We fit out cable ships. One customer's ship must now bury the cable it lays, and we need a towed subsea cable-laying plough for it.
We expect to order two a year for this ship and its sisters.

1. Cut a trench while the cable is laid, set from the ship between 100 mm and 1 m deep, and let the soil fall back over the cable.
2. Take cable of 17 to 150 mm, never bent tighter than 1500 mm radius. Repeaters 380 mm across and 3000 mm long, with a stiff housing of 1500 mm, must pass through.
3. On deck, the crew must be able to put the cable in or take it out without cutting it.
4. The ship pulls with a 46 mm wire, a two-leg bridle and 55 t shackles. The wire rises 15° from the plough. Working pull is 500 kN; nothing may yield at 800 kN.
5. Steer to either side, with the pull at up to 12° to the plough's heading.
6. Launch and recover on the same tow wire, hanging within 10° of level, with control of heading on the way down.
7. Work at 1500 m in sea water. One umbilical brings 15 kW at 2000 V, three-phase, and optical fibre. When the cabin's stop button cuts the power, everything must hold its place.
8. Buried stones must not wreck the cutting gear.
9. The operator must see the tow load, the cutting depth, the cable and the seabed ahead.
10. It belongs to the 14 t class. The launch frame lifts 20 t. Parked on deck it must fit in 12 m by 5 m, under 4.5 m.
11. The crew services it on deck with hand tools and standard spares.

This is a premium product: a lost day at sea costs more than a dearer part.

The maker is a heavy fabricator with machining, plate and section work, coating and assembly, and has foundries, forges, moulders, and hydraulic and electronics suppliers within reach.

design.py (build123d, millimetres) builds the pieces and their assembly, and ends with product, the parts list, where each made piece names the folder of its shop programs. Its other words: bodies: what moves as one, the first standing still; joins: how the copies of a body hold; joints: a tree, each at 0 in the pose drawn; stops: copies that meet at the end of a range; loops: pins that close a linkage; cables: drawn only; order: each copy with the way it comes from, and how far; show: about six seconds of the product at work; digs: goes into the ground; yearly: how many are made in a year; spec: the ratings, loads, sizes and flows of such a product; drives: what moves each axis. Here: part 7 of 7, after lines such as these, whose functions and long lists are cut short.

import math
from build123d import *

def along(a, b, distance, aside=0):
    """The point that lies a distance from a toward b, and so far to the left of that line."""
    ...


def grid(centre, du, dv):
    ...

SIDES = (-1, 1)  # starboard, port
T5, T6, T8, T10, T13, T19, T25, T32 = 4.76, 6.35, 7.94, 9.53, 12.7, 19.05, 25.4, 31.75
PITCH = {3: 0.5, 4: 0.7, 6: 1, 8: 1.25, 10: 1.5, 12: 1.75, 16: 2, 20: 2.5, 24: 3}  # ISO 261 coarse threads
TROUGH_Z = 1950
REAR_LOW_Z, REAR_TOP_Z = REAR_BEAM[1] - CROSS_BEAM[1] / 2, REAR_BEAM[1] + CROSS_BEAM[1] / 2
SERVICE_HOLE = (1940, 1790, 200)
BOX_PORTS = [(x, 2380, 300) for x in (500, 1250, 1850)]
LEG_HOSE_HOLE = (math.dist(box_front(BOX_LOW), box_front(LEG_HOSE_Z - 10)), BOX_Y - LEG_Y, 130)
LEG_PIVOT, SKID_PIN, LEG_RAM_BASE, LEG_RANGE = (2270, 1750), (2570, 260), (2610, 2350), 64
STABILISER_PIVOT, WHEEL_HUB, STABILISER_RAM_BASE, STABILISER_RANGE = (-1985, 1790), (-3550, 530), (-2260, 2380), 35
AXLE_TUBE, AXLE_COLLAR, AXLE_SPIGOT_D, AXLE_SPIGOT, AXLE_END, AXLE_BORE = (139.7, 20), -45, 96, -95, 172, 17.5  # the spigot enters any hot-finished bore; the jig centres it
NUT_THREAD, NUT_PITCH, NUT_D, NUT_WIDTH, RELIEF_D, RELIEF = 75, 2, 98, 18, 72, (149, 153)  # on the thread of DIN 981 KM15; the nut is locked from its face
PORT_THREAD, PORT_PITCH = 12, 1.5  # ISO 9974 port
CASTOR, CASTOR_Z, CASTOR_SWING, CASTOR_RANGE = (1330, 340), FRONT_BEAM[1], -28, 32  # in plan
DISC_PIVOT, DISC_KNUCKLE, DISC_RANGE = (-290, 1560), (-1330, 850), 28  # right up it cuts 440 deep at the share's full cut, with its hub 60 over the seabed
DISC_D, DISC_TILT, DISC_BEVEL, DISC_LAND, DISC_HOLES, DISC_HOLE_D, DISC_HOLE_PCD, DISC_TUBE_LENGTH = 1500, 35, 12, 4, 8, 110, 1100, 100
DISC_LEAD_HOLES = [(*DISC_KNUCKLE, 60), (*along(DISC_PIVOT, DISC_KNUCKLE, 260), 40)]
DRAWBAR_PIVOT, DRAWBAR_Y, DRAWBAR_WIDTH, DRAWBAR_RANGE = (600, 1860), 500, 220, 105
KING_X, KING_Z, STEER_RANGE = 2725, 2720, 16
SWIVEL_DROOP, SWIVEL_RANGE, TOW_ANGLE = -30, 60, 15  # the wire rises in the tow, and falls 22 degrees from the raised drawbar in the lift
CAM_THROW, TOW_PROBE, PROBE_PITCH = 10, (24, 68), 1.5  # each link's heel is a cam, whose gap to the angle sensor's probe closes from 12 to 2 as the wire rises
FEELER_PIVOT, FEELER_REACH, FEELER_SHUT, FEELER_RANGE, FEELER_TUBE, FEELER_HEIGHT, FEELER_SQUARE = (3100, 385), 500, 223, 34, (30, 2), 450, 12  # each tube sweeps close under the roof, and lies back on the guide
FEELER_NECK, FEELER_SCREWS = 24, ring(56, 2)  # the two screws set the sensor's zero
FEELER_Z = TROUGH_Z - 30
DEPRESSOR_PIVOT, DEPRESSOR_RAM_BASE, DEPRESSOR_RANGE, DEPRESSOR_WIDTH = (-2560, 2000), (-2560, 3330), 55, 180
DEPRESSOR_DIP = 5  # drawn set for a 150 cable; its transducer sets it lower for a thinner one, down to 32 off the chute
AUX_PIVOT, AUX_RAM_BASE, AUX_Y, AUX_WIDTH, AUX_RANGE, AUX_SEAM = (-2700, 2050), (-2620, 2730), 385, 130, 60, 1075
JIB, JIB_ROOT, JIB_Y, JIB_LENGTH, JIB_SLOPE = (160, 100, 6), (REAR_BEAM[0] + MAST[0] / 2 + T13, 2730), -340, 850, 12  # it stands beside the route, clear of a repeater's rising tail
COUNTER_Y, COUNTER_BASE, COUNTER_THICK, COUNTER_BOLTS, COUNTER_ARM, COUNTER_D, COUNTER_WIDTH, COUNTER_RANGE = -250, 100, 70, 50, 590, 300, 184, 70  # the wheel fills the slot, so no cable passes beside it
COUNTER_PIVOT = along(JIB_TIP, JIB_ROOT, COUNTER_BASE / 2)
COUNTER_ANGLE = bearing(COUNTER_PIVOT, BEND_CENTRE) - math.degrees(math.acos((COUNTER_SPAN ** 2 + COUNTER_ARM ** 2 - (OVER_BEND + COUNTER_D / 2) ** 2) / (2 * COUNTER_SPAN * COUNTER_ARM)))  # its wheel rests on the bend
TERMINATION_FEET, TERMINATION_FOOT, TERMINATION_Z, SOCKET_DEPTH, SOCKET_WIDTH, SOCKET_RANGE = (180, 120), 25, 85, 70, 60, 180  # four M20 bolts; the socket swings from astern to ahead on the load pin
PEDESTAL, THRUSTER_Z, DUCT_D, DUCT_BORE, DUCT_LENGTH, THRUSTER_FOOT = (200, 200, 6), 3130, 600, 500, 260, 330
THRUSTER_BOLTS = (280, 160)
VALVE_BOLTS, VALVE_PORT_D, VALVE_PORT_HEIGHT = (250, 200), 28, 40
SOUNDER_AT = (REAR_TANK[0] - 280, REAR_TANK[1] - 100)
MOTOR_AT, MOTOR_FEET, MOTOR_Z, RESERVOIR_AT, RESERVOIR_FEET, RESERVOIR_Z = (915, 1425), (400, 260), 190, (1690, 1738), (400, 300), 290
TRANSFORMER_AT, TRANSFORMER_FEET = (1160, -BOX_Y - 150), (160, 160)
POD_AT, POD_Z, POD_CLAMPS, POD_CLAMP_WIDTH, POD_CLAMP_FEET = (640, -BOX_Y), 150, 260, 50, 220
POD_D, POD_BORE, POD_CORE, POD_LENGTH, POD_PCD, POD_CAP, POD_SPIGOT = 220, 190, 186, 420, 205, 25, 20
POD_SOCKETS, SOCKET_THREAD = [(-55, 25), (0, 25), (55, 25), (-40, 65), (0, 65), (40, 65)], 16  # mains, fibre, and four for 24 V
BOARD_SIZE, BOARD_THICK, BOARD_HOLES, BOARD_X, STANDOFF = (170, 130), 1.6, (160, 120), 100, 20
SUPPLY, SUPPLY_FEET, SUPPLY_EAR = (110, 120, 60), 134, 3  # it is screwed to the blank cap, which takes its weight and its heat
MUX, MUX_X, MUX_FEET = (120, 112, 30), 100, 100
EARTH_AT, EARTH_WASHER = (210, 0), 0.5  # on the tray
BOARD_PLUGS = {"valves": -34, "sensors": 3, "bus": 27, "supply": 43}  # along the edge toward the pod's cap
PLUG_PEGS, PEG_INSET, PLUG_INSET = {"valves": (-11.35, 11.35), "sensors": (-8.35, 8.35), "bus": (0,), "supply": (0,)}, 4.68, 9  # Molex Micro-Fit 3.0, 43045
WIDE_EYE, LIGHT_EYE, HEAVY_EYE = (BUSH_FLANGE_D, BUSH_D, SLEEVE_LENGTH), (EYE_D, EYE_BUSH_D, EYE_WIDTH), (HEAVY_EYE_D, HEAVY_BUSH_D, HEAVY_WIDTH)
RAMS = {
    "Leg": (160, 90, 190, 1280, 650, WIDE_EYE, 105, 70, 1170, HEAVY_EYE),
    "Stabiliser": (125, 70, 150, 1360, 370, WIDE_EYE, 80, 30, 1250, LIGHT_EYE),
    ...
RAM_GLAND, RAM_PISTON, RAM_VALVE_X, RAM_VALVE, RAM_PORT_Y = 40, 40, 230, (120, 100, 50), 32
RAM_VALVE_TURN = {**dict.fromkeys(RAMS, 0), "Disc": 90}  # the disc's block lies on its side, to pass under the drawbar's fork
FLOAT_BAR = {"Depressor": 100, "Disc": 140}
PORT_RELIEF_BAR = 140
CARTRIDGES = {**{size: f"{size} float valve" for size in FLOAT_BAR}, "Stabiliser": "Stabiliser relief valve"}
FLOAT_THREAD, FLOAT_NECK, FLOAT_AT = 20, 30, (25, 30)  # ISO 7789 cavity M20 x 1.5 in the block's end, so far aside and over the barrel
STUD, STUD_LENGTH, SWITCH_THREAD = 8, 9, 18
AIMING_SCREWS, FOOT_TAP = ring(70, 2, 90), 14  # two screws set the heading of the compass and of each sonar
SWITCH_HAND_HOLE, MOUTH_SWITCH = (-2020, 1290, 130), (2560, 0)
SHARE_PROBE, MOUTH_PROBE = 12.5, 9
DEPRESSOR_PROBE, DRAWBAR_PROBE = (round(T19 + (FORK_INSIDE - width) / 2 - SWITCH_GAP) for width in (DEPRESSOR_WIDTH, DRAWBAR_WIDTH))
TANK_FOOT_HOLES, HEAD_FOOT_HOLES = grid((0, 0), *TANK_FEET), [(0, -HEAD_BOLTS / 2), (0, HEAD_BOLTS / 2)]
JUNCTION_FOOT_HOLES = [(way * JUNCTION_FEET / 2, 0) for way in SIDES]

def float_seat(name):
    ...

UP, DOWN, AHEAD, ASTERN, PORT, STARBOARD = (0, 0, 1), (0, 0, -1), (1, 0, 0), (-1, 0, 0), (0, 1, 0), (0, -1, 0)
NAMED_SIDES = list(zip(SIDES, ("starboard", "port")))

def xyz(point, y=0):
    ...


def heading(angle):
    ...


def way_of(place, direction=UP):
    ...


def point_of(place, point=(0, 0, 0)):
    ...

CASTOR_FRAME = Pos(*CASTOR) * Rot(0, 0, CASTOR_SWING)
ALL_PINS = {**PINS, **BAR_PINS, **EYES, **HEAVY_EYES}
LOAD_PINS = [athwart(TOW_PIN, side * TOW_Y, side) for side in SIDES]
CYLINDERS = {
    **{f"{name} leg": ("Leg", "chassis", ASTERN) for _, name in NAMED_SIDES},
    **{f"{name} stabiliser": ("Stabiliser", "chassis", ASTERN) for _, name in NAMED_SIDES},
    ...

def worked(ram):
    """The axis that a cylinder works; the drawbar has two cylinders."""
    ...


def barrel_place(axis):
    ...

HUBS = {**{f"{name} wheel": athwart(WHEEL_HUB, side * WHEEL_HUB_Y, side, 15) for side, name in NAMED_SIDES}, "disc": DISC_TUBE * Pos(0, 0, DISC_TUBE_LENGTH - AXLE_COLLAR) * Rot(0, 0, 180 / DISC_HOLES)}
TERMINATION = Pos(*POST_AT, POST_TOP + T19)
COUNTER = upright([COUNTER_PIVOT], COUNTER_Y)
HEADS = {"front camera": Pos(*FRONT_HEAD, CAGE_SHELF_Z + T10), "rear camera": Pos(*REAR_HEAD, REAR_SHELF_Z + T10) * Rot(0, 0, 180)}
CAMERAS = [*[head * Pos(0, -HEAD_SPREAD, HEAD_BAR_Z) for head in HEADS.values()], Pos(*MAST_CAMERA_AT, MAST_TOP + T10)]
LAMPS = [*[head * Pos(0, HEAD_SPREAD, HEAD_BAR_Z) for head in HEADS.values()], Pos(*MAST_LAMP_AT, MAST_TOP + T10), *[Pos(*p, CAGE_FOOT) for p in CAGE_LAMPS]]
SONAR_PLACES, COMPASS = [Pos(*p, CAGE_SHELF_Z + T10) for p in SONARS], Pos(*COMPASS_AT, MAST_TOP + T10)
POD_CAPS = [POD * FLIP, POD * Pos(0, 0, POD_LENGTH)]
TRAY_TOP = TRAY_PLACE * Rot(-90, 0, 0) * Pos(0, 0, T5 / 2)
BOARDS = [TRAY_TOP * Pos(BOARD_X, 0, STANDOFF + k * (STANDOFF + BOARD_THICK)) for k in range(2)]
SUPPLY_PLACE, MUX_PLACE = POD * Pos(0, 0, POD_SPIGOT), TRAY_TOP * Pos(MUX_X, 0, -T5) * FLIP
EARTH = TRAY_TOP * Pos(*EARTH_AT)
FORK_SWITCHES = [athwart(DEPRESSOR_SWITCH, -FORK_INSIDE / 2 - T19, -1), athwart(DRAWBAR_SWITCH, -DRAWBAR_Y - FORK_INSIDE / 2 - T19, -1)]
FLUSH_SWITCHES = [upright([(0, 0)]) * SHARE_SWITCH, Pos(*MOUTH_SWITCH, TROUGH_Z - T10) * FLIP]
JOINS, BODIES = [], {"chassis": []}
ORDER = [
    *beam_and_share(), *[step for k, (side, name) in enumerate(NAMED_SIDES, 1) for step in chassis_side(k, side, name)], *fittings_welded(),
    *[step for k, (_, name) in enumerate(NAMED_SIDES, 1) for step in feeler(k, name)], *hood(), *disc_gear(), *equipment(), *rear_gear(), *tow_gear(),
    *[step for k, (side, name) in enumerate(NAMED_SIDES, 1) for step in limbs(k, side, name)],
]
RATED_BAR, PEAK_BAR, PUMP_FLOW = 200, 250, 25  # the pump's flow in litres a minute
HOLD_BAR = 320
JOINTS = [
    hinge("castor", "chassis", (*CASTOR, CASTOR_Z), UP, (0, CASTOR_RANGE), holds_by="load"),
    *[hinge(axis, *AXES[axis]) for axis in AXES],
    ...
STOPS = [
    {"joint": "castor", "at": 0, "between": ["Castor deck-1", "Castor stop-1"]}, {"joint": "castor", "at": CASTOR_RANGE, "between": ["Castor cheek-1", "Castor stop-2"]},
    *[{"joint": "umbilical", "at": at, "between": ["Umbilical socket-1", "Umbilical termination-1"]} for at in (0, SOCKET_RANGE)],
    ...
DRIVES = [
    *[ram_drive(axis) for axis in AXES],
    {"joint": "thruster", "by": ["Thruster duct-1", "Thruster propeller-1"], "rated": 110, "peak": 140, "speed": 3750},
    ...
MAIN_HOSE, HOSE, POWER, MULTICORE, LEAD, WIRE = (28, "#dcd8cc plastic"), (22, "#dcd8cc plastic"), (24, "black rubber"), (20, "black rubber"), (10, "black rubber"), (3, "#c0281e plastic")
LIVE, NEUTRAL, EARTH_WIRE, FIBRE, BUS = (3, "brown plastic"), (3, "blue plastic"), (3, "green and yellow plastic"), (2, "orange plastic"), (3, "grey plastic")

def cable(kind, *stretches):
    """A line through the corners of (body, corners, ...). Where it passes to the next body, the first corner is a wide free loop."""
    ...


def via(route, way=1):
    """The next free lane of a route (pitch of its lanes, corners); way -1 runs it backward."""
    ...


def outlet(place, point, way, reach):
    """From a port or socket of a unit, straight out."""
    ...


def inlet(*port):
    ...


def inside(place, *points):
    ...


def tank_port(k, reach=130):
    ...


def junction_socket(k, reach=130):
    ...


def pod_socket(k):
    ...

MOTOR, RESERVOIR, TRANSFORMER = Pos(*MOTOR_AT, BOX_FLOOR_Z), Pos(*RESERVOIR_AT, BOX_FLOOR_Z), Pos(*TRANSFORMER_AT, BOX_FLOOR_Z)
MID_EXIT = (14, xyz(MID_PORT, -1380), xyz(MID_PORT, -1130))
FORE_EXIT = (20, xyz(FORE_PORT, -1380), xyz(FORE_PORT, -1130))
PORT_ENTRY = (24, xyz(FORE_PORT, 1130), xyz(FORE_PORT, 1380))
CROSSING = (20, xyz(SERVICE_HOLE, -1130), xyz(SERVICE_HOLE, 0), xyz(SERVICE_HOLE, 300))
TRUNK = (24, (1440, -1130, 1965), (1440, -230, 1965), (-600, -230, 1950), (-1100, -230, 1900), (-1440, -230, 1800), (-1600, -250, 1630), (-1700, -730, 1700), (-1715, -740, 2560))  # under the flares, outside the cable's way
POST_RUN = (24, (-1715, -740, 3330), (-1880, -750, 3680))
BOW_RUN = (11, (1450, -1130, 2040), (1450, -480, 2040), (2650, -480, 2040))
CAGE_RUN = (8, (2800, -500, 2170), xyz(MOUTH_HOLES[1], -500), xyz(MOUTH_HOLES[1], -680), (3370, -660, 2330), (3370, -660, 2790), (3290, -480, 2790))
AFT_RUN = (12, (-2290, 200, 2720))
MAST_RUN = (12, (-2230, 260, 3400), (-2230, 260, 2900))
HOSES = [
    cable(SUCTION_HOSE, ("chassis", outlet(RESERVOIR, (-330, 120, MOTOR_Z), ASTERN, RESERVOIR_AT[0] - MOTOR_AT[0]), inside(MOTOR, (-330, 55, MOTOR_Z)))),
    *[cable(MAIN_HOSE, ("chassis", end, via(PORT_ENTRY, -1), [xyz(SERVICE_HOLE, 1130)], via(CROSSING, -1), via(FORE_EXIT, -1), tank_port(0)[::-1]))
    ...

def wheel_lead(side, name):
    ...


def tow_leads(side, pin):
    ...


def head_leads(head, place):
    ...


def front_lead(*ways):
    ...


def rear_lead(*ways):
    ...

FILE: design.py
def cage_lead(end):
    """It comes up outside the bellmouth, and crosses behind the cage to its unit."""
    return front_lead(via(MID_EXIT), via(BOW_RUN), via(CAGE_RUN), [(3300, *end[0][1:])], end)


def in_pod(k):
    """The inner end of a bulkhead socket, and a way out past the cap's spigot."""
    return outlet(POD_CAPS[1], (*POD_SOCKETS[k], POD_CAP - 20), DOWN, POD_CAP + POD_SPIGOT - 5)


def at_supply(y, z=45):
    return inlet(SUPPLY_PLACE, (y, z, SUPPLY[2]), UP, 30)


def at_board(k, plug):
    return inlet(BOARDS[k], (BOARD_SIZE[0] / 2 - PLUG_INSET, BOARD_PLUGS[plug], BOARD_THICK + 2), AHEAD, PLUG_INSET + 18)


COUNTER_HUB = COUNTER * Rot(0, 0, COUNTER_ANGLE)
# Supply rails
#   2000 V three-phase, 6 A: ship's contactor, umbilical termination, power cable in the trunk, transformer's terminal box, power cable across the beam, 15 kW motor.
#   230 V, 4 A: transformer and its fuses, the pod's mains socket, which fits no other plug, power supply; its earth core ends on a stud of its own on the tray.
#   24 V, 24 A: power supply, both valve driver boards (6.3 A each at most, fused at 10 A) and the multiplexer; through pod sockets 3 and 4 to the junction boxes' fused outlets, 11 A, for cameras, lamps, pan and tilt units, sonars, compass and sounder.
#   12 V, 2 A: power supply, the same sockets; load pins, encoders, feelers and switches.
#   Oil, 250 bar, 25 L/min: reservoir, pump, front valve tank, rear valve tank, and back.
#   Oil, half a bar above the sea: reservoir, and a line to the inside of each valve tank.
# Drivers and inputs
#   Board 1, pod socket 1, front tank: 16 coils of 0.8 A for pump unloading, both legs, disc lift and steering. Board 2, pod socket 2, rear tank: 16 coils for stabilisers, drawbar, depressor, auxiliary share and thruster.
#   Each board has eight 4-20 mA inputs for its cylinders' transducers and pressure sensors, which come through the junction box beside its tank.
#   Load pins, tow angles, feelers, compass and the reservoir's and motor's sensors go from the junction boxes to the multiplexer's analogue inputs, encoders and switches to its counting inputs,
#   and video, sonar and sounder to its video and RS-485 ports; from there all goes by the fibre socket to the ship.
# Stop circuit
#   The cabin's emergency stop opens the 2000 V contactor: pump and coils lose their supply, the spools centre, and each cylinder's overcentre valves hold it as its brake.
CABLES = [
    *HOSES,
    cable(POWER, ("chassis", outlet(TERMINATION, (20, SOCKET_WIDTH / 2 + 20, 70), PORT, 160), via(POST_RUN, -1), via(TRUNK, -1), via(MID_EXIT, -1), inlet(TRANSFORMER, (30, 30, 300), UP, 300))),
    cable(POWER, ("chassis", outlet(TRANSFORMER, (30, -30, 300), UP, 470), via(FORE_EXIT), via(CROSSING), [xyz(SERVICE_HOLE, 1180)], via(PORT_ENTRY), inlet(MOTOR, (120, 0, MOTOR_Z + 210), UP, 200))),
    cable(LEAD, ("chassis", outlet(TRANSFORMER, (-40, 0, 300), UP, 80), [(1030, -1700, 2130)], pod_socket(0)[::-1])),
    cable(LEAD, ("chassis", outlet(TERMINATION, (-20, SOCKET_WIDTH / 2 + 20, 100), PORT, 130), via(POST_RUN, -1), via(TRUNK, -1), via(MID_EXIT, -1), pod_socket(1)[::-1])),
    cable(MULTICORE, ("chassis", pod_socket(2), [(1150, -1560, 2450)], tank_port(0, 160)[::-1])),
    cable(MULTICORE, ("chassis", pod_socket(3), via(MID_EXIT), via(TRUNK), [(-1720, -720, 3130)], tank_port(1)[::-1])),
    cable(MULTICORE, ("chassis", pod_socket(4), [(1060, -1560, 2200)], junction_socket(0, 260)[::-1])),
    cable(MULTICORE, ("chassis", pod_socket(5), via(MID_EXIT), via(TRUNK), [(-1740, -740, 3230), (-1820, 300, 3150)], junction_socket(1, 240)[::-1])),
    *[wheel_lead(side, name) for side, name in NAMED_SIDES],
    cable(LEAD, ("disc lift", inside(HUBS["disc"], (0, 0, AXLE_END - 18), (0, 0, AXLE_COLLAR - DISC_TUBE_LENGTH + 25)),
                 inside(CASTOR_FRAME, xyz(DISC_KNUCKLE), xyz(along(DISC_PIVOT, DISC_KNUCKLE, 1090, 56)), xyz(DISC_LEAD_HOLES[1]), xyz(DISC_LEAD_HOLES[1], 240))),
          ("castor", inside(CASTOR_FRAME, (-290, 300, 1420), (0, 300, 1500))), ("chassis", [(1600, 700, 1480), (1940, 680, 1540), xyz(SERVICE_HOLE, 680)], via(CROSSING, -1), via(FORE_EXIT, -1), junction_socket(0, 400)[::-1])),
    *[line for side, pin in zip(SIDES, LOAD_PINS) for line in tow_leads(side, pin)],
    *[line for head, place in HEADS.items() for line in head_leads(head, place)],
    front_lead(via(MID_EXIT), via(BOW_RUN), [(FEELER_PIVOT[0] - 40, -FEELER_PIVOT[1], 2020)]),
    front_lead(via(FORE_EXIT), via(CROSSING), [xyz(SERVICE_HOLE, 470), (1980, 470, 2020), (FEELER_PIVOT[0] - 40, FEELER_PIVOT[1], 2020)]),
    front_lead(via(FORE_EXIT), [(1900, -1100, 1590), (MOUTH_SWITCH[0], -200, 1590)], inlet(FLUSH_SWITCHES[1], (0, 0, 25), UP, 150)),
    front_lead(via(MID_EXIT), inlet(FORK_SWITCHES[1], (0, 0, 25), UP, 250)),
    front_lead(via(FORE_EXIT), via(CROSSING), [xyz(SERVICE_HOLE, 1030)], via(PORT_ENTRY), inlet(RESERVOIR, (0, 0, RESERVOIR_Z + 260), UP, 120)),
    front_lead(via(FORE_EXIT), via(CROSSING), [xyz(SERVICE_HOLE, 990)], via(PORT_ENTRY), inlet(MOTOR, (0, 0, MOTOR_Z + 210), UP, 200)),
    cage_lead(inside(HEADS["front camera"], (-60, 0, 35))),
    *[cage_lead(inlet(place, (-65, 0, 65), ASTERN, 70)) for place in LAMPS[3:]],
    *[cage_lead(inlet(place, (-55, 0, 40), ASTERN, 70)) for place in SONAR_PLACES],
    cable(LEAD, ("chassis", junction_socket(1, 200)), ("port drawbar barrel", inlet(barrel_place("port drawbar"), (RAM_VALVE_X, 0, RAMS["Drawbar"][2] / 2 + RAM_VALVE[2]), UP, 330))),
    rear_lead(via(MAST_RUN, -1), inlet(CAMERAS[2], (-100, 0, 60), ASTERN, 100)),
    rear_lead(via(MAST_RUN, -1), [(-2230, 200, 3505)], inlet(LAMPS[2], (-65, 0, 65), ASTERN, 130)),
    rear_lead(via(MAST_RUN, -1), [(-2210, 200, 3480)], inlet(COMPASS, (-60, 0, 40), ASTERN, 250)),
    rear_lead(via(AFT_RUN), [(-2400, -600, 2750), (-2400, -600, 3035)], inside(HEADS["rear camera"], (0, -60, 35))),
    rear_lead(via(AFT_RUN), [(-2440, SOUNDER_AT[1], 2700)], inlet(Pos(*SOUNDER_AT, REAR_TOP_Z), (-35, 0, -50), ASTERN, 105)),
    rear_lead(via(AFT_RUN), [(-2300, -270, 2680), (-2300, -270, 2100)], inlet(FORK_SWITCHES[0], (0, 0, 25), UP, 80)),
    rear_lead(via(AFT_RUN), [(-2300, -300, 2680), (-2300, -400, 2100), (-2220, -540, 1290), xyz(SWITCH_HAND_HOLE, -520)], inlet(FLUSH_SWITCHES[0], (0, 0, 25), UP, 130)),
    cable(LEAD, ("counter arm", outlet(COUNTER_HUB, (COUNTER_ARM - 60, 0, -COUNTER_THICK / 2), UP, 30), inside(COUNTER_HUB, (150, 0, -5))),
          ("chassis", [(COUNTER_PIVOT[0] - 120, COUNTER_Y - 20, COUNTER_PIVOT[1] + 120), (-1840, COUNTER_Y - 20, JIB_ROOT[1] + 40), (-1860, 200, JIB_ROOT[1] + 60)], junction_socket(1)[::-1])),
    *[cable(core, ("chassis", in_pod(0), inside(TRAY_TOP, (125, y, 75), (0, y, 75)), at_supply(y))) for core, y in ((LIVE, -45), (NEUTRAL, -37))],
    cable(EARTH_WIRE, ("chassis", in_pod(0), inlet(EARTH, (0, 0, EARTH_WASHER + 4), UP, 18))),
    *[cable(WIRE, ("chassis", at_supply(30 + 10 * k)[::-1], inside(TRAY_TOP, (0, 30 + 10 * k, 74), (205, BOARD_PLUGS["supply"], 74)), at_board(k, "supply"))) for k in range(2)],
    *[cable(WIRE, ("chassis", in_pod(2 + k), at_board(k, "valves"))) for k in range(2)],
    *[cable(WIRE, ("chassis", in_pod(4 + k), at_board(k, "sensors"))) for k in range(2)],
    *[cable(WIRE, ("chassis", in_pod(4 + k), inside(TRAY_TOP, (125, y, 80), (0, y, 80)), at_supply(y))) for k, y in enumerate((-10, 10))],
    *[cable(BUS, ("chassis", in_pod(4 + k), inside(TRAY_TOP, (215, -76, 30), (210, -79, -20)), inlet(MUX_PLACE, (MUX[0] / 2, 10 + 10 * k, 15), AHEAD, 22))) for k in range(2)],
    *[cable(kind, ("chassis", start, inside(TRAY_TOP, (210, side * 79, 10), (195, side * 79, -20)), inlet(MUX_PLACE, (MUX[0] / 2, -side * 40, 15), AHEAD, 18)))
      for kind, side, start in ((FIBRE, -1, in_pod(1)), (BUS, 1, at_board(0, "bus")[::-1]), (BUS, 1, at_board(1, "bus")[::-1]))],
    cable(WIRE, ("chassis", at_supply(30, -40)[::-1], inlet(MUX_PLACE, (-MUX[0] / 2, -30, 15), ASTERN, 20))),
]


# Pieces
STEEL, WEAR_STEEL, STAINLESS, PIN_STEEL, BRONZE = "structural steel S355", "wear steel 450 HB", "stainless steel 316", "stainless steel 420", "phosphor bronze"  # the pins are hardened and tempered to 30 HRC, 750 MPa proof stress; their bolted flanges bond them to the frame's anodes
WHITE, BLUE, BLACK = "white paint", "#3555a0 paint", "black paint"


def made(material, finish, names):
    return {name: {"folder": name.lower().replace(" ", "_"), "material": material, "finish": finish} for name in names.split(", ")}


def bought(name, material, finish, kilograms, *threads):
    return {"bought": name, "material": material, "finish": finish, "grams": round(1000 * kilograms, 2), **({"threads": [t for some in threads for t in some]} if threads else {})}


def fasteners(name, pieces):
    return {piece: {"bought": name, "material": STAINLESS, "finish": "stainless steel"} for piece in pieces.split(", ")}


def thread(male, size, start, end, pitch=None):
    return [{"male": male, "d": size, "pitch": pitch or PITCH[size], "from": list(start), "to": list(end)}]


def feet(places, size=12, depth=24, z=0):
    return [t for p in places for t in thread(False, size, (*p, z), (*p, z + depth))]


def stud(size=STUD, length=STUD_LENGTH, pitch=None):
    return thread(True, size, (0, 0, 0), (0, 0, -length), pitch)

def ram_pieces(size):
    bore, rod, _, _, stroke, base_eye, barrel_kg, rod_kg, *_ = RAMS[size]
    holes = [thread(False, 10, (-WIDE_EYE[0] / 2, 0, 0), (-WIDE_EYE[1] / 2, 0, 0), 1)] if base_eye == WIDE_EYE else []
    if size in CARTRIDGES:
        holes.append(thread(False, FLOAT_THREAD, *outlet(Rot(RAM_VALVE_TURN[size], 0, 0) * float_seat(size), (0, 0, 0), DOWN, FLOAT_NECK + 5), PORT_PITCH))
    valves = "a full-bore valve cavity and a rod-side" if size in FLOAT_BAR else "a cross-port valve cavity and dual" if size in CARTRIDGES else "and dual"
    name = f"marine hydraulic cylinder {bore}/{rod} x {stroke}, {PEAK_BAR} bar, with position transducer, {valves} overcentre valve set at {HOLD_BAR} bar"
    return {f"{size} cylinder barrel": bought(name, "steel", BLUE, barrel_kg, *holes), f"{size} cylinder rod": bought(name, "stainless steel, hard chromed", "chrome", rod_kg)}


TAPER_BEARING, PAN_TILT = "taper roller bearing 30216, 80 x 140 x 28.25", "subsea pan and tilt unit 24 V 40 W, worm gear motors with encoders and slip ring, 30 N m"
THRUSTER_UNIT, FEELER_UNIT = "hydraulic thruster 500 mm, reversible, with 40 cc motor", "subsea angle sensor 4-20 mA with return spring"
COUNTER_UNIT = "cable length counter: sprung arm, polyurethane wheel and hub encoder"
SWIVEL_UNIT, TERMINATION_UNIT = "tow swivel 55 t, jaw and 74 mm eye, on its toggle link", "pivoting umbilical termination with 15 t load pin, bend stiffener and electro-optical connector"
PLUGGED_BRONZE = "graphite-plugged high-tensile bronze"
PIECES = {
    **made(WEAR_STEEL, WHITE, "Starboard share side, Port share side, Heel, Point cheek, Point and ramp, Knife, Knife back, Knife cheek, Cable chute, Cable bend, Depressor shoe, Disc half, Skid sole, Skid nose, "
           "Auxiliary wear pad, Auxiliary blade, Cable flap"),
    **made(STEEL, WHITE, "Share rail, Trough floor, Starboard aft web, Aft web, Fore web, Aft keel, Fore keel, Bulkhead, Aft bulkhead, Trough flare, Bend flare, Trough rib, Trough shelf, "
           "Fore knee, Knee, Port knee, Beam strap, Beam gusset, Front cross beam, Rear cross beam, Drawbar beam, Cylinder pad, Outrigger, "
           "Leg bracket, Leg gusset, Stabiliser bracket, Bracket spacer, Bracket box, Castor fork, Depressor fork, Auxiliary share fork, Box face, Box back, Starboard box floor, Port box floor, Box roof, Box rear, Box front, Box sill, "
           "Box lintel, Box rear post, Box front post, Aft door, Fore door, Bellmouth side, Bellmouth floor, Bellmouth lip, Bellmouth roof, Bellmouth guide, Bellmouth deck, Throat ramp, Throat cheek, "
           "Mast foot, Mast, Mast fork, Mast cap, Jib foot, Counter jib, Jib end, Umbilical post, Post cap, Post tie, "
           "Guard post, Guard stub, Guard rail, Guard brace, Box stay, Thruster pedestal, Pedestal cap, Tank seat, Junction box seat, Leg side, Leg back, Leg front, Skid rail, Skid lug, Skid rib, Skid stop, "
           "Stabiliser side, Stabiliser top, Stabiliser bottom, Wheel axle tube, Wheel spider, Wheel ring, Stub axle, Hub, Disc axle tube, Disc arm side, Disc arm strip, Castor deck, Castor cheek, Castor seat, "
           "Drawbar side, Drawbar top, Drawbar bottom, Drawbar rib, Nose plate, Nose aft web, Nose fore web, Nose rib, King boss, King sleeve, King keeper, Yoke flange, Yoke web, Steering seat, Steering gusset, Tow plate, Tow cover, Tow top strip, Tow aft strip, "
           "Tow sensor seat, Tow stop, Depressor side, Depressor back, Depressor front, Auxiliary upper side, Auxiliary lower side, Auxiliary top, Auxiliary front, Auxiliary tail, Auxiliary sole, "
           "Fork boss, Pivot sleeve, Drawbar boss, Drawbar sleeve, Cylinder lug, Heavy cylinder lug, Low lug, Disc arm top, Castor stop, Leg sole, Skid heel, Bracket rib, Port box back, Port box rear, Hood cheek, Repeater guide, "
           "Port trough side, Inner gate link, Outer gate link, Yoke deck, Yoke rib, Haunch web, Haunch sole, Tow jaw strip, Tow rib, Cover rib, Keeper chock, Beam diaphragm"),
    **made("structural steel S690", WHITE, "Drawbar fork, Trough side, Trough collar"),  # a few of their corners may pass the yield of S355 at the 800 kN pull
    **made(STAINLESS, WHITE, "Hub cap"),  # not magnetic, so that the field of the magnet in its pocket reaches the encoder
    **made(STEEL, BLUE, "Wheel rim"),
    **made(STEEL, BLACK, "Cage post, Cage hoop, Cage cross bar, Cage back bar, Cage brace, Cage shelf, Rear cage shelf, Rear cage post, Rear cage hoop, Rear cage cross bar, Bellmouth horn, Horn cheek, Horn stay"),
    **made(PIN_STEEL, "#4a4744 steel", "Pivot pin, Drawbar pin, Eye pin, Heavy eye pin, King pin"),
    **made(STEEL, "steel", "Cone spacer"),
    **made(BRONZE, "bronze", "Pivot bush, Drawbar bush"),
    **made(STAINLESS, "stainless steel", "Feeler arm, Feeler tube, Valve tank base, Valve tank wall, Valve tank flange, Valve tank lid"),
    **made("rubber NBR", "black rubber", "Valve tank gasket"),
    **made("aluminium 6061-T6", "dark grey anodised aluminium", "Pod tube, Pod blank cap, Pod connector cap"),
    **made("aluminium 5052-H32", "aluminium", "Pod tray"),
    **made("FR4", "green", "Valve driver board"),
    **{piece: entry for size in RAMS for piece, entry in ram_pieces(size).items()},
    **{f"{size} float valve": bought(f"pressure reducing and relieving cartridge valve M20 x 1.5, 60 L/min, set at {bar} bar", STAINLESS, "stainless steel", 0.3, stud(FLOAT_THREAD, FLOAT_NECK, PORT_PITCH)) for size, bar in FLOAT_BAR.items()},
    "Stabiliser relief valve": bought(f"direct-acting poppet relief cartridge valve M20 x 1.5, 60 L/min, set at {PORT_RELIEF_BAR} bar", STAINLESS, "stainless steel", 0.3, stud(FLOAT_THREAD, FLOAT_NECK, PORT_PITCH)),
    **fasteners("ISO4017 M8x16", "Door bolt"), **fasteners("ISO4017 M10x25", "Lid bolt"), **fasteners("ISO4017 M12x25", "Mounting bolt"), **fasteners("ISO4017 M12x30", "Pin bolt, Drawbar pin bolt"),
    **fasteners("ISO4017 M20x45", "Termination bolt"), **fasteners("ISO4017 M20x60", "Keeper bolt"), **fasteners("ISO4017 M16x45", "Hub bolt"),
    **fasteners("ISO4017 M24x60", "Gate bolt"), **fasteners("ISO4017 M12x20", "Hood bolt"), **fasteners("ISO4762 M6x20", "Sensor screw"),
    **fasteners("ISO4762 M8x30", "Hub cap screw, Eye pin screw, Heavy pin screw"), **fasteners("ISO4762 M8x20", "Camera screw"), **fasteners("ISO4762 M6x35", "Pod screw"),
    **fasteners("ISO4762 M6x16", "Tray screw"), **fasteners("ISO4762 M4x10", "Module screw, Earth screw"), **fasteners("ISO4762 M3x6", "Board screw"), **fasteners("ISO4032 M10", "Feeler nut"),
    **fasteners("ISO7089 M10", "Gasket stop"), **fasteners("ISO4032 M4", "Earth nut"), "Earth washer": bought("serrated lock washer DIN 6798 A 4.3", STAINLESS, "stainless steel", 0.00014),
    "Hub O-ring": {"bought": "ORING 130x4"}, "Pod O-ring": {"bought": "ORING 180x4"}, "Encoder magnet": {"bought": "MAGNET 10x3"},
    "Grease nipple": bought("grease nipple M10x1, DIN 71412 A, straight", STAINLESS, "stainless steel", 0.006, stud(10, 5.5, 1)),
    "Eye bush": bought(f"plain bush ISO 4379 C 60 x 70 x 60, {PLUGGED_BRONZE}", BRONZE, "bronze", 0.54),
    "Heavy eye bush": bought(f"plain bush ISO 4379 C 90 x 105 x 80, {PLUGGED_BRONZE}", BRONZE, "bronze", 1.5),
    "King bush": bought(f"flanged bush 220 x 240 x 180, {PLUGGED_BRONZE}, 100 MPa in motion", BRONZE, "bronze", 11.5),
    "King seal": bought("V-ring VL-275 for shafts of 260 to 285, nbr", "rubber", "black rubber", 0.04),
    "Bearing cup": bought(TAPER_BEARING, "bearing steel 100Cr6", "ground steel", 0.53),
    "Bearing cone": bought(TAPER_BEARING, "bearing steel 100Cr6", "ground steel", 1.07),
    "Hub seal": bought("cassette seal 110 x 150 x 13 for mud and water, nbr, with labyrinth and its own stainless sleeve", "rubber", "black rubber", 0.3),
    "Hub compensator": bought("sprung diaphragm oil compensator 40 mL, 0.2 bar, M12 x 1.5", STAINLESS, "stainless steel", 0.3, stud(PORT_THREAD, 9, PORT_PITCH)),
    "Oil plug": bought("screw plug DIN 908 M12 x 1.5 with captive seal", STAINLESS, "stainless steel", 0.013, stud(PORT_THREAD, 12, PORT_PITCH)),
    "Hose adaptor": bought("hose adaptor ISO 9974 M12 x 1.5 with captive seal", STAINLESS, "stainless steel", 0.05, stud(PORT_THREAD, 9, PORT_PITCH)),
    "Relief valve": bought("subsea housing relief valve 0.7 bar, M12 x 1.5, hard anodised", "aluminium", "dark grey anodised aluminium", 0.015, stud(PORT_THREAD, 9, PORT_PITCH)),
    "Axle nut": bought("bearing lock nut M75 x 2 with three axial locking screws", "steel", "steel", 0.42, thread(False, NUT_THREAD, (0, 0, 0), (0, 0, NUT_WIDTH), NUT_PITCH)),
    "Hub encoder": bought("sealed on-axis magnetic encoder M20, 12 V", STAINLESS, "stainless steel", 0.1, stud(20, 18)),
    "Load pin": bought("shear load pin 80 mm, 80 t, 12 V, 4-20 mA, wet-mate connector", "stainless steel", "stainless steel", 9),
    "Tow link": bought(SWIVEL_UNIT, "alloy steel", WHITE, 30),
    "Tow swivel": bought(SWIVEL_UNIT, "alloy steel", WHITE, 22),
    "Tow angle sensor": bought("subsea inductive distance sensor M24 x 1.5, range 15, 4-20 mA, with load pin amplifier, 24 V, 1500 m", STAINLESS, WHITE, 11, stud(*TOW_PROBE, PROBE_PITCH)),
    "Feeler sensor": bought(FEELER_UNIT, STAINLESS, "stainless steel", 2.2, feet(FEELER_SCREWS, 6, FOOT_TAP)),
    "Feeler shaft": bought(FEELER_UNIT, STAINLESS, "stainless steel", 0.2, thread(True, 10, (0, 0, FEELER_Z - T10 / 2 - TROUGH_Z), (0, 0, FEELER_Z + T10 / 2 - TROUGH_Z - 24))),
    "Counter base": bought(COUNTER_UNIT, STAINLESS, "stainless steel", 4, *[thread(False, 12, (COUNTER_BASE / 2, y, 0), (COUNTER_BASE / 2 - 24, y, 0)) for y in (-COUNTER_BOLTS / 2, COUNTER_BOLTS / 2)]),
    "Counter arm": bought(COUNTER_UNIT, STAINLESS, "stainless steel", 5),
    "Counter wheel": bought(COUNTER_UNIT, "polyurethane", "#c8a030 plastic", 15),
    "Thruster duct": bought(THRUSTER_UNIT, "aluminium", "light grey paint", 62, feet(grid((0, 0), *THRUSTER_BOLTS), z=-THRUSTER_FOOT)),
    "Thruster propeller": bought(THRUSTER_UNIT, "aluminium", "dark grey paint", 5),
    "Power pack": bought("subsea hydraulic power pack: oil-filled motor 2000 V 15 kW, gear pumps 25 and 6.3 L/min, 250 bar", "steel", BLUE, 260, feet(grid((0, 0), *MOTOR_FEET))),
    "Reservoir": bought("compensated flexible oil reservoir 100 L with volume transducer and moisture sensor, filled", "plastic", "black plastic", 145, feet(grid((0, 0), *RESERVOIR_FEET))),
    "Transformer": bought("oil-filled subsea transformer 2000 V to 230 V, 1 kW, with fuses", STAINLESS, "stainless steel", 38, feet(grid((0, 0), *TRANSFORMER_FEET))),
    "Umbilical termination": bought(TERMINATION_UNIT, STAINLESS, BLACK, 13),
    "Umbilical socket": bought(TERMINATION_UNIT, STAINLESS, BLACK, 5),
    "Valve pack": bought("solenoid valve pack 24 V, 8 spool and poppet stations with pressure sensor, 250 bar", STAINLESS, "stainless steel", 95, feet(grid((0, 0), *VALVE_BOLTS), 10, -20)),
    "Junction box": bought("oil-filled instrument junction box with 20 fused and keyed wet-mate sockets, 24 V", STAINLESS, "stainless steel", 16, feet(JUNCTION_FOOT_HOLES)),
    "Pod clamp": bought("insulating pipe clamp 220 mm, DIN 3015-2", "PP", "black plastic", 1.6, feet([(0, side * POD_CLAMP_FEET / 2) for side in SIDES])),
    "Pod socket": bought("wet-mate bulkhead connector M16, 24 V 10 A, each keyed to its own plug, hard anodised", "aluminium", "black rubber", 0.05, stud(SOCKET_THREAD, 20)),
    "Mains socket": bought("wet-mate bulkhead power connector M16, 3 large pins, 600 V 10 A, hard anodised", "aluminium", "black rubber", 0.06, stud(SOCKET_THREAD, 20)),
    "Fibre socket": bought("single-mode optical bulkhead connector M16, 600 bar, hard anodised", "aluminium", "black rubber", 0.04, stud(SOCKET_THREAD, 20)),
    "Pod anode": bought("zinc sacrificial anode 80 mm with M8 stud", "zinc", "zinc", 1.05, stud()),
    "Power supply": bought("potted power supply 230 V to 24 V and 12 V, 600 W", "aluminium", "aluminium", 1.3),
    "Fibre multiplexer": bought("fibre multiplexer with video, RS-485, 16 analogue inputs (4-20 mA, 0-10 V), 16 switch and encoder inputs, and pitch and roll inclinometers, 24 V 12 W", "aluminium", "aluminium", 0.4, feet([(0, side * MUX_FEET / 2) for side in SIDES], 4, 10)),
    "Board standoff": bought("male-female hexagon standoff M3 x 20 + 6, 5.5 across flats, brass", "brass", "brass", 0.004, thread(True, 3, (0, 0, -0.75), (0, 0, -6)), feet([(0, 0)], 3, -6, STANDOFF)),
    "Pan base": bought(PAN_TILT, "aluminium", BLACK, 2.5, feet(HEAD_FOOT_HOLES)),
    "Pan body": bought(PAN_TILT, "aluminium", BLACK, 4),
    "Tilt cradle": bought(PAN_TILT, "aluminium", BLACK, 0.9),
    "Camera": bought("subsea monochrome camera 24 V 5 W, 1500 m", "aluminium", BLACK, 1.6, feet([(0, 0)], 8, 16)),
    "Lamp": bought("subsea lamp 24 V 30 W, 1500 m", "aluminium", BLACK, 1.1, feet([(0, 0)], 8, 16)),
    "Sonar head": bought("scanning sonar head 24 V 12 W, 1500 m", "aluminium", BLACK, 3.5, feet(AIMING_SCREWS, 6, FOOT_TAP)),
    "Compass": bought("subsea compass 24 V, 0-10 V output", "aluminium", WHITE, 3, feet(AIMING_SCREWS, 6, FOOT_TAP)),
    "Echo sounder": bought("echo sounder 24 V, 100 m range", "aluminium", BLACK, 1.1, stud()),
    "Anode": bought("aluminium sacrificial anode 200 mm with M8 stud", "aluminium", "aluminium", 5, stud()),
    **{f"{link} switch": bought(f"subsea proximity switch M18 x 1 x {probe}, range 8", STAINLESS, "stainless steel", 0.2, stud(SWITCH_THREAD, probe, 1)) for link, probe in (("Depressor", DEPRESSOR_PROBE), ("Drawbar", DRAWBAR_PROBE))},
    **{piece: bought(f"rubber edge guard, U-channel for {wall} plate, {round(math.pi * hole, -1):g} long", "rubber", "black rubber", round(hole * (wall + 12) * 15e-6, 2))
       for piece, hole, wall in (("Port guard", BOX_PORTS[0][2], T6), ("Web guard", SERVICE_HOLE[2], T13), ("Hose guard", LEG_HOSE_HOLE[2], T10))},
    **{f"{place} switch": bought(f"subsea proximity switch M18 x 1 x {probe}, flush, range 8", STAINLESS, "stainless steel", 0.12, stud(SWITCH_THREAD, probe, 1)) for place, probe in (("Share", SHARE_PROBE), ("Cable", MOUTH_PROBE))},
}


def both(**moves):
    return {f"{name} {joint}": value for _, name in NAMED_SIDES for joint, value in moves.items()}


product = {
    "name": "Subsea cable-laying plough",
    "yearly": 2,
    "pieces": PIECES,
    "bodies": BODIES,
    "joins": JOINS,
    "joints": JOINTS,
    "stops": STOPS,
    "loops": [{"between": [f"{ram} rod", worked(ram)], "at": point_of(ALL_PINS[f"{ram} rod"]), "axis": way_of(ALL_PINS[f"{ram} rod"])} for ram in CYLINDERS],
    "drives": DRIVES,
    "cables": CABLES,
    "order": ORDER,
    "digs": ["Point and ramp-1", "Knife-1", "Heel-1", "Point cheek-1", "Point cheek-2", "Starboard share side-1", "Port share side-1", "Disc half-1", "Disc half-2"],
    "show": [
        {"move": {"drawbar": DRAWBAR_RANGE, "depressor": DEPRESSOR_RANGE, "auxiliary share": AUX_RANGE, "disc lift": DISC_RANGE, "castor": -CASTOR_SWING, "thruster": 720,
                  **both(swivel=90 - DRAWBAR_RANGE - SWIVEL_DROOP), "umbilical": 90}, "seconds": 1.5},
        {"move": {"drawbar": 0, "depressor": -DEPRESSOR_DIP, "disc lift": 0, **both(swivel=TOW_ANGLE - SWIVEL_DROOP), "umbilical": 150, "front camera pan": 60, "rear camera tilt": 30}, "seconds": 1.5},
        {"move": {**both(leg=LEG_RANGE, skid=-LEG_RANGE, stabiliser=STABILISER_RANGE, wheel=180), "disc lift": DISC_RANGE, "disc": 180, "steering": STEER_RANGE, **both(yaw=-STEER_RANGE)}, "seconds": 1.5},
        {"move": {**both(wheel=360, yaw=STEER_RANGE), "disc": 360, "steering": -STEER_RANGE, "auxiliary share": 0, "front camera pan": -60}, "seconds": 1.5},
    ],
    "spec": {"size": [8900, 4400, 3900], "grams": 14_200_000, "depth_m": 1500, "volts": 2000, "watts": 15000,
             "loads": [{"on": f"Tow swivel-{k}", "newtons": 250_000, "way": list(heading(TOW_ANGLE))} for k in (1, 2)]},
}
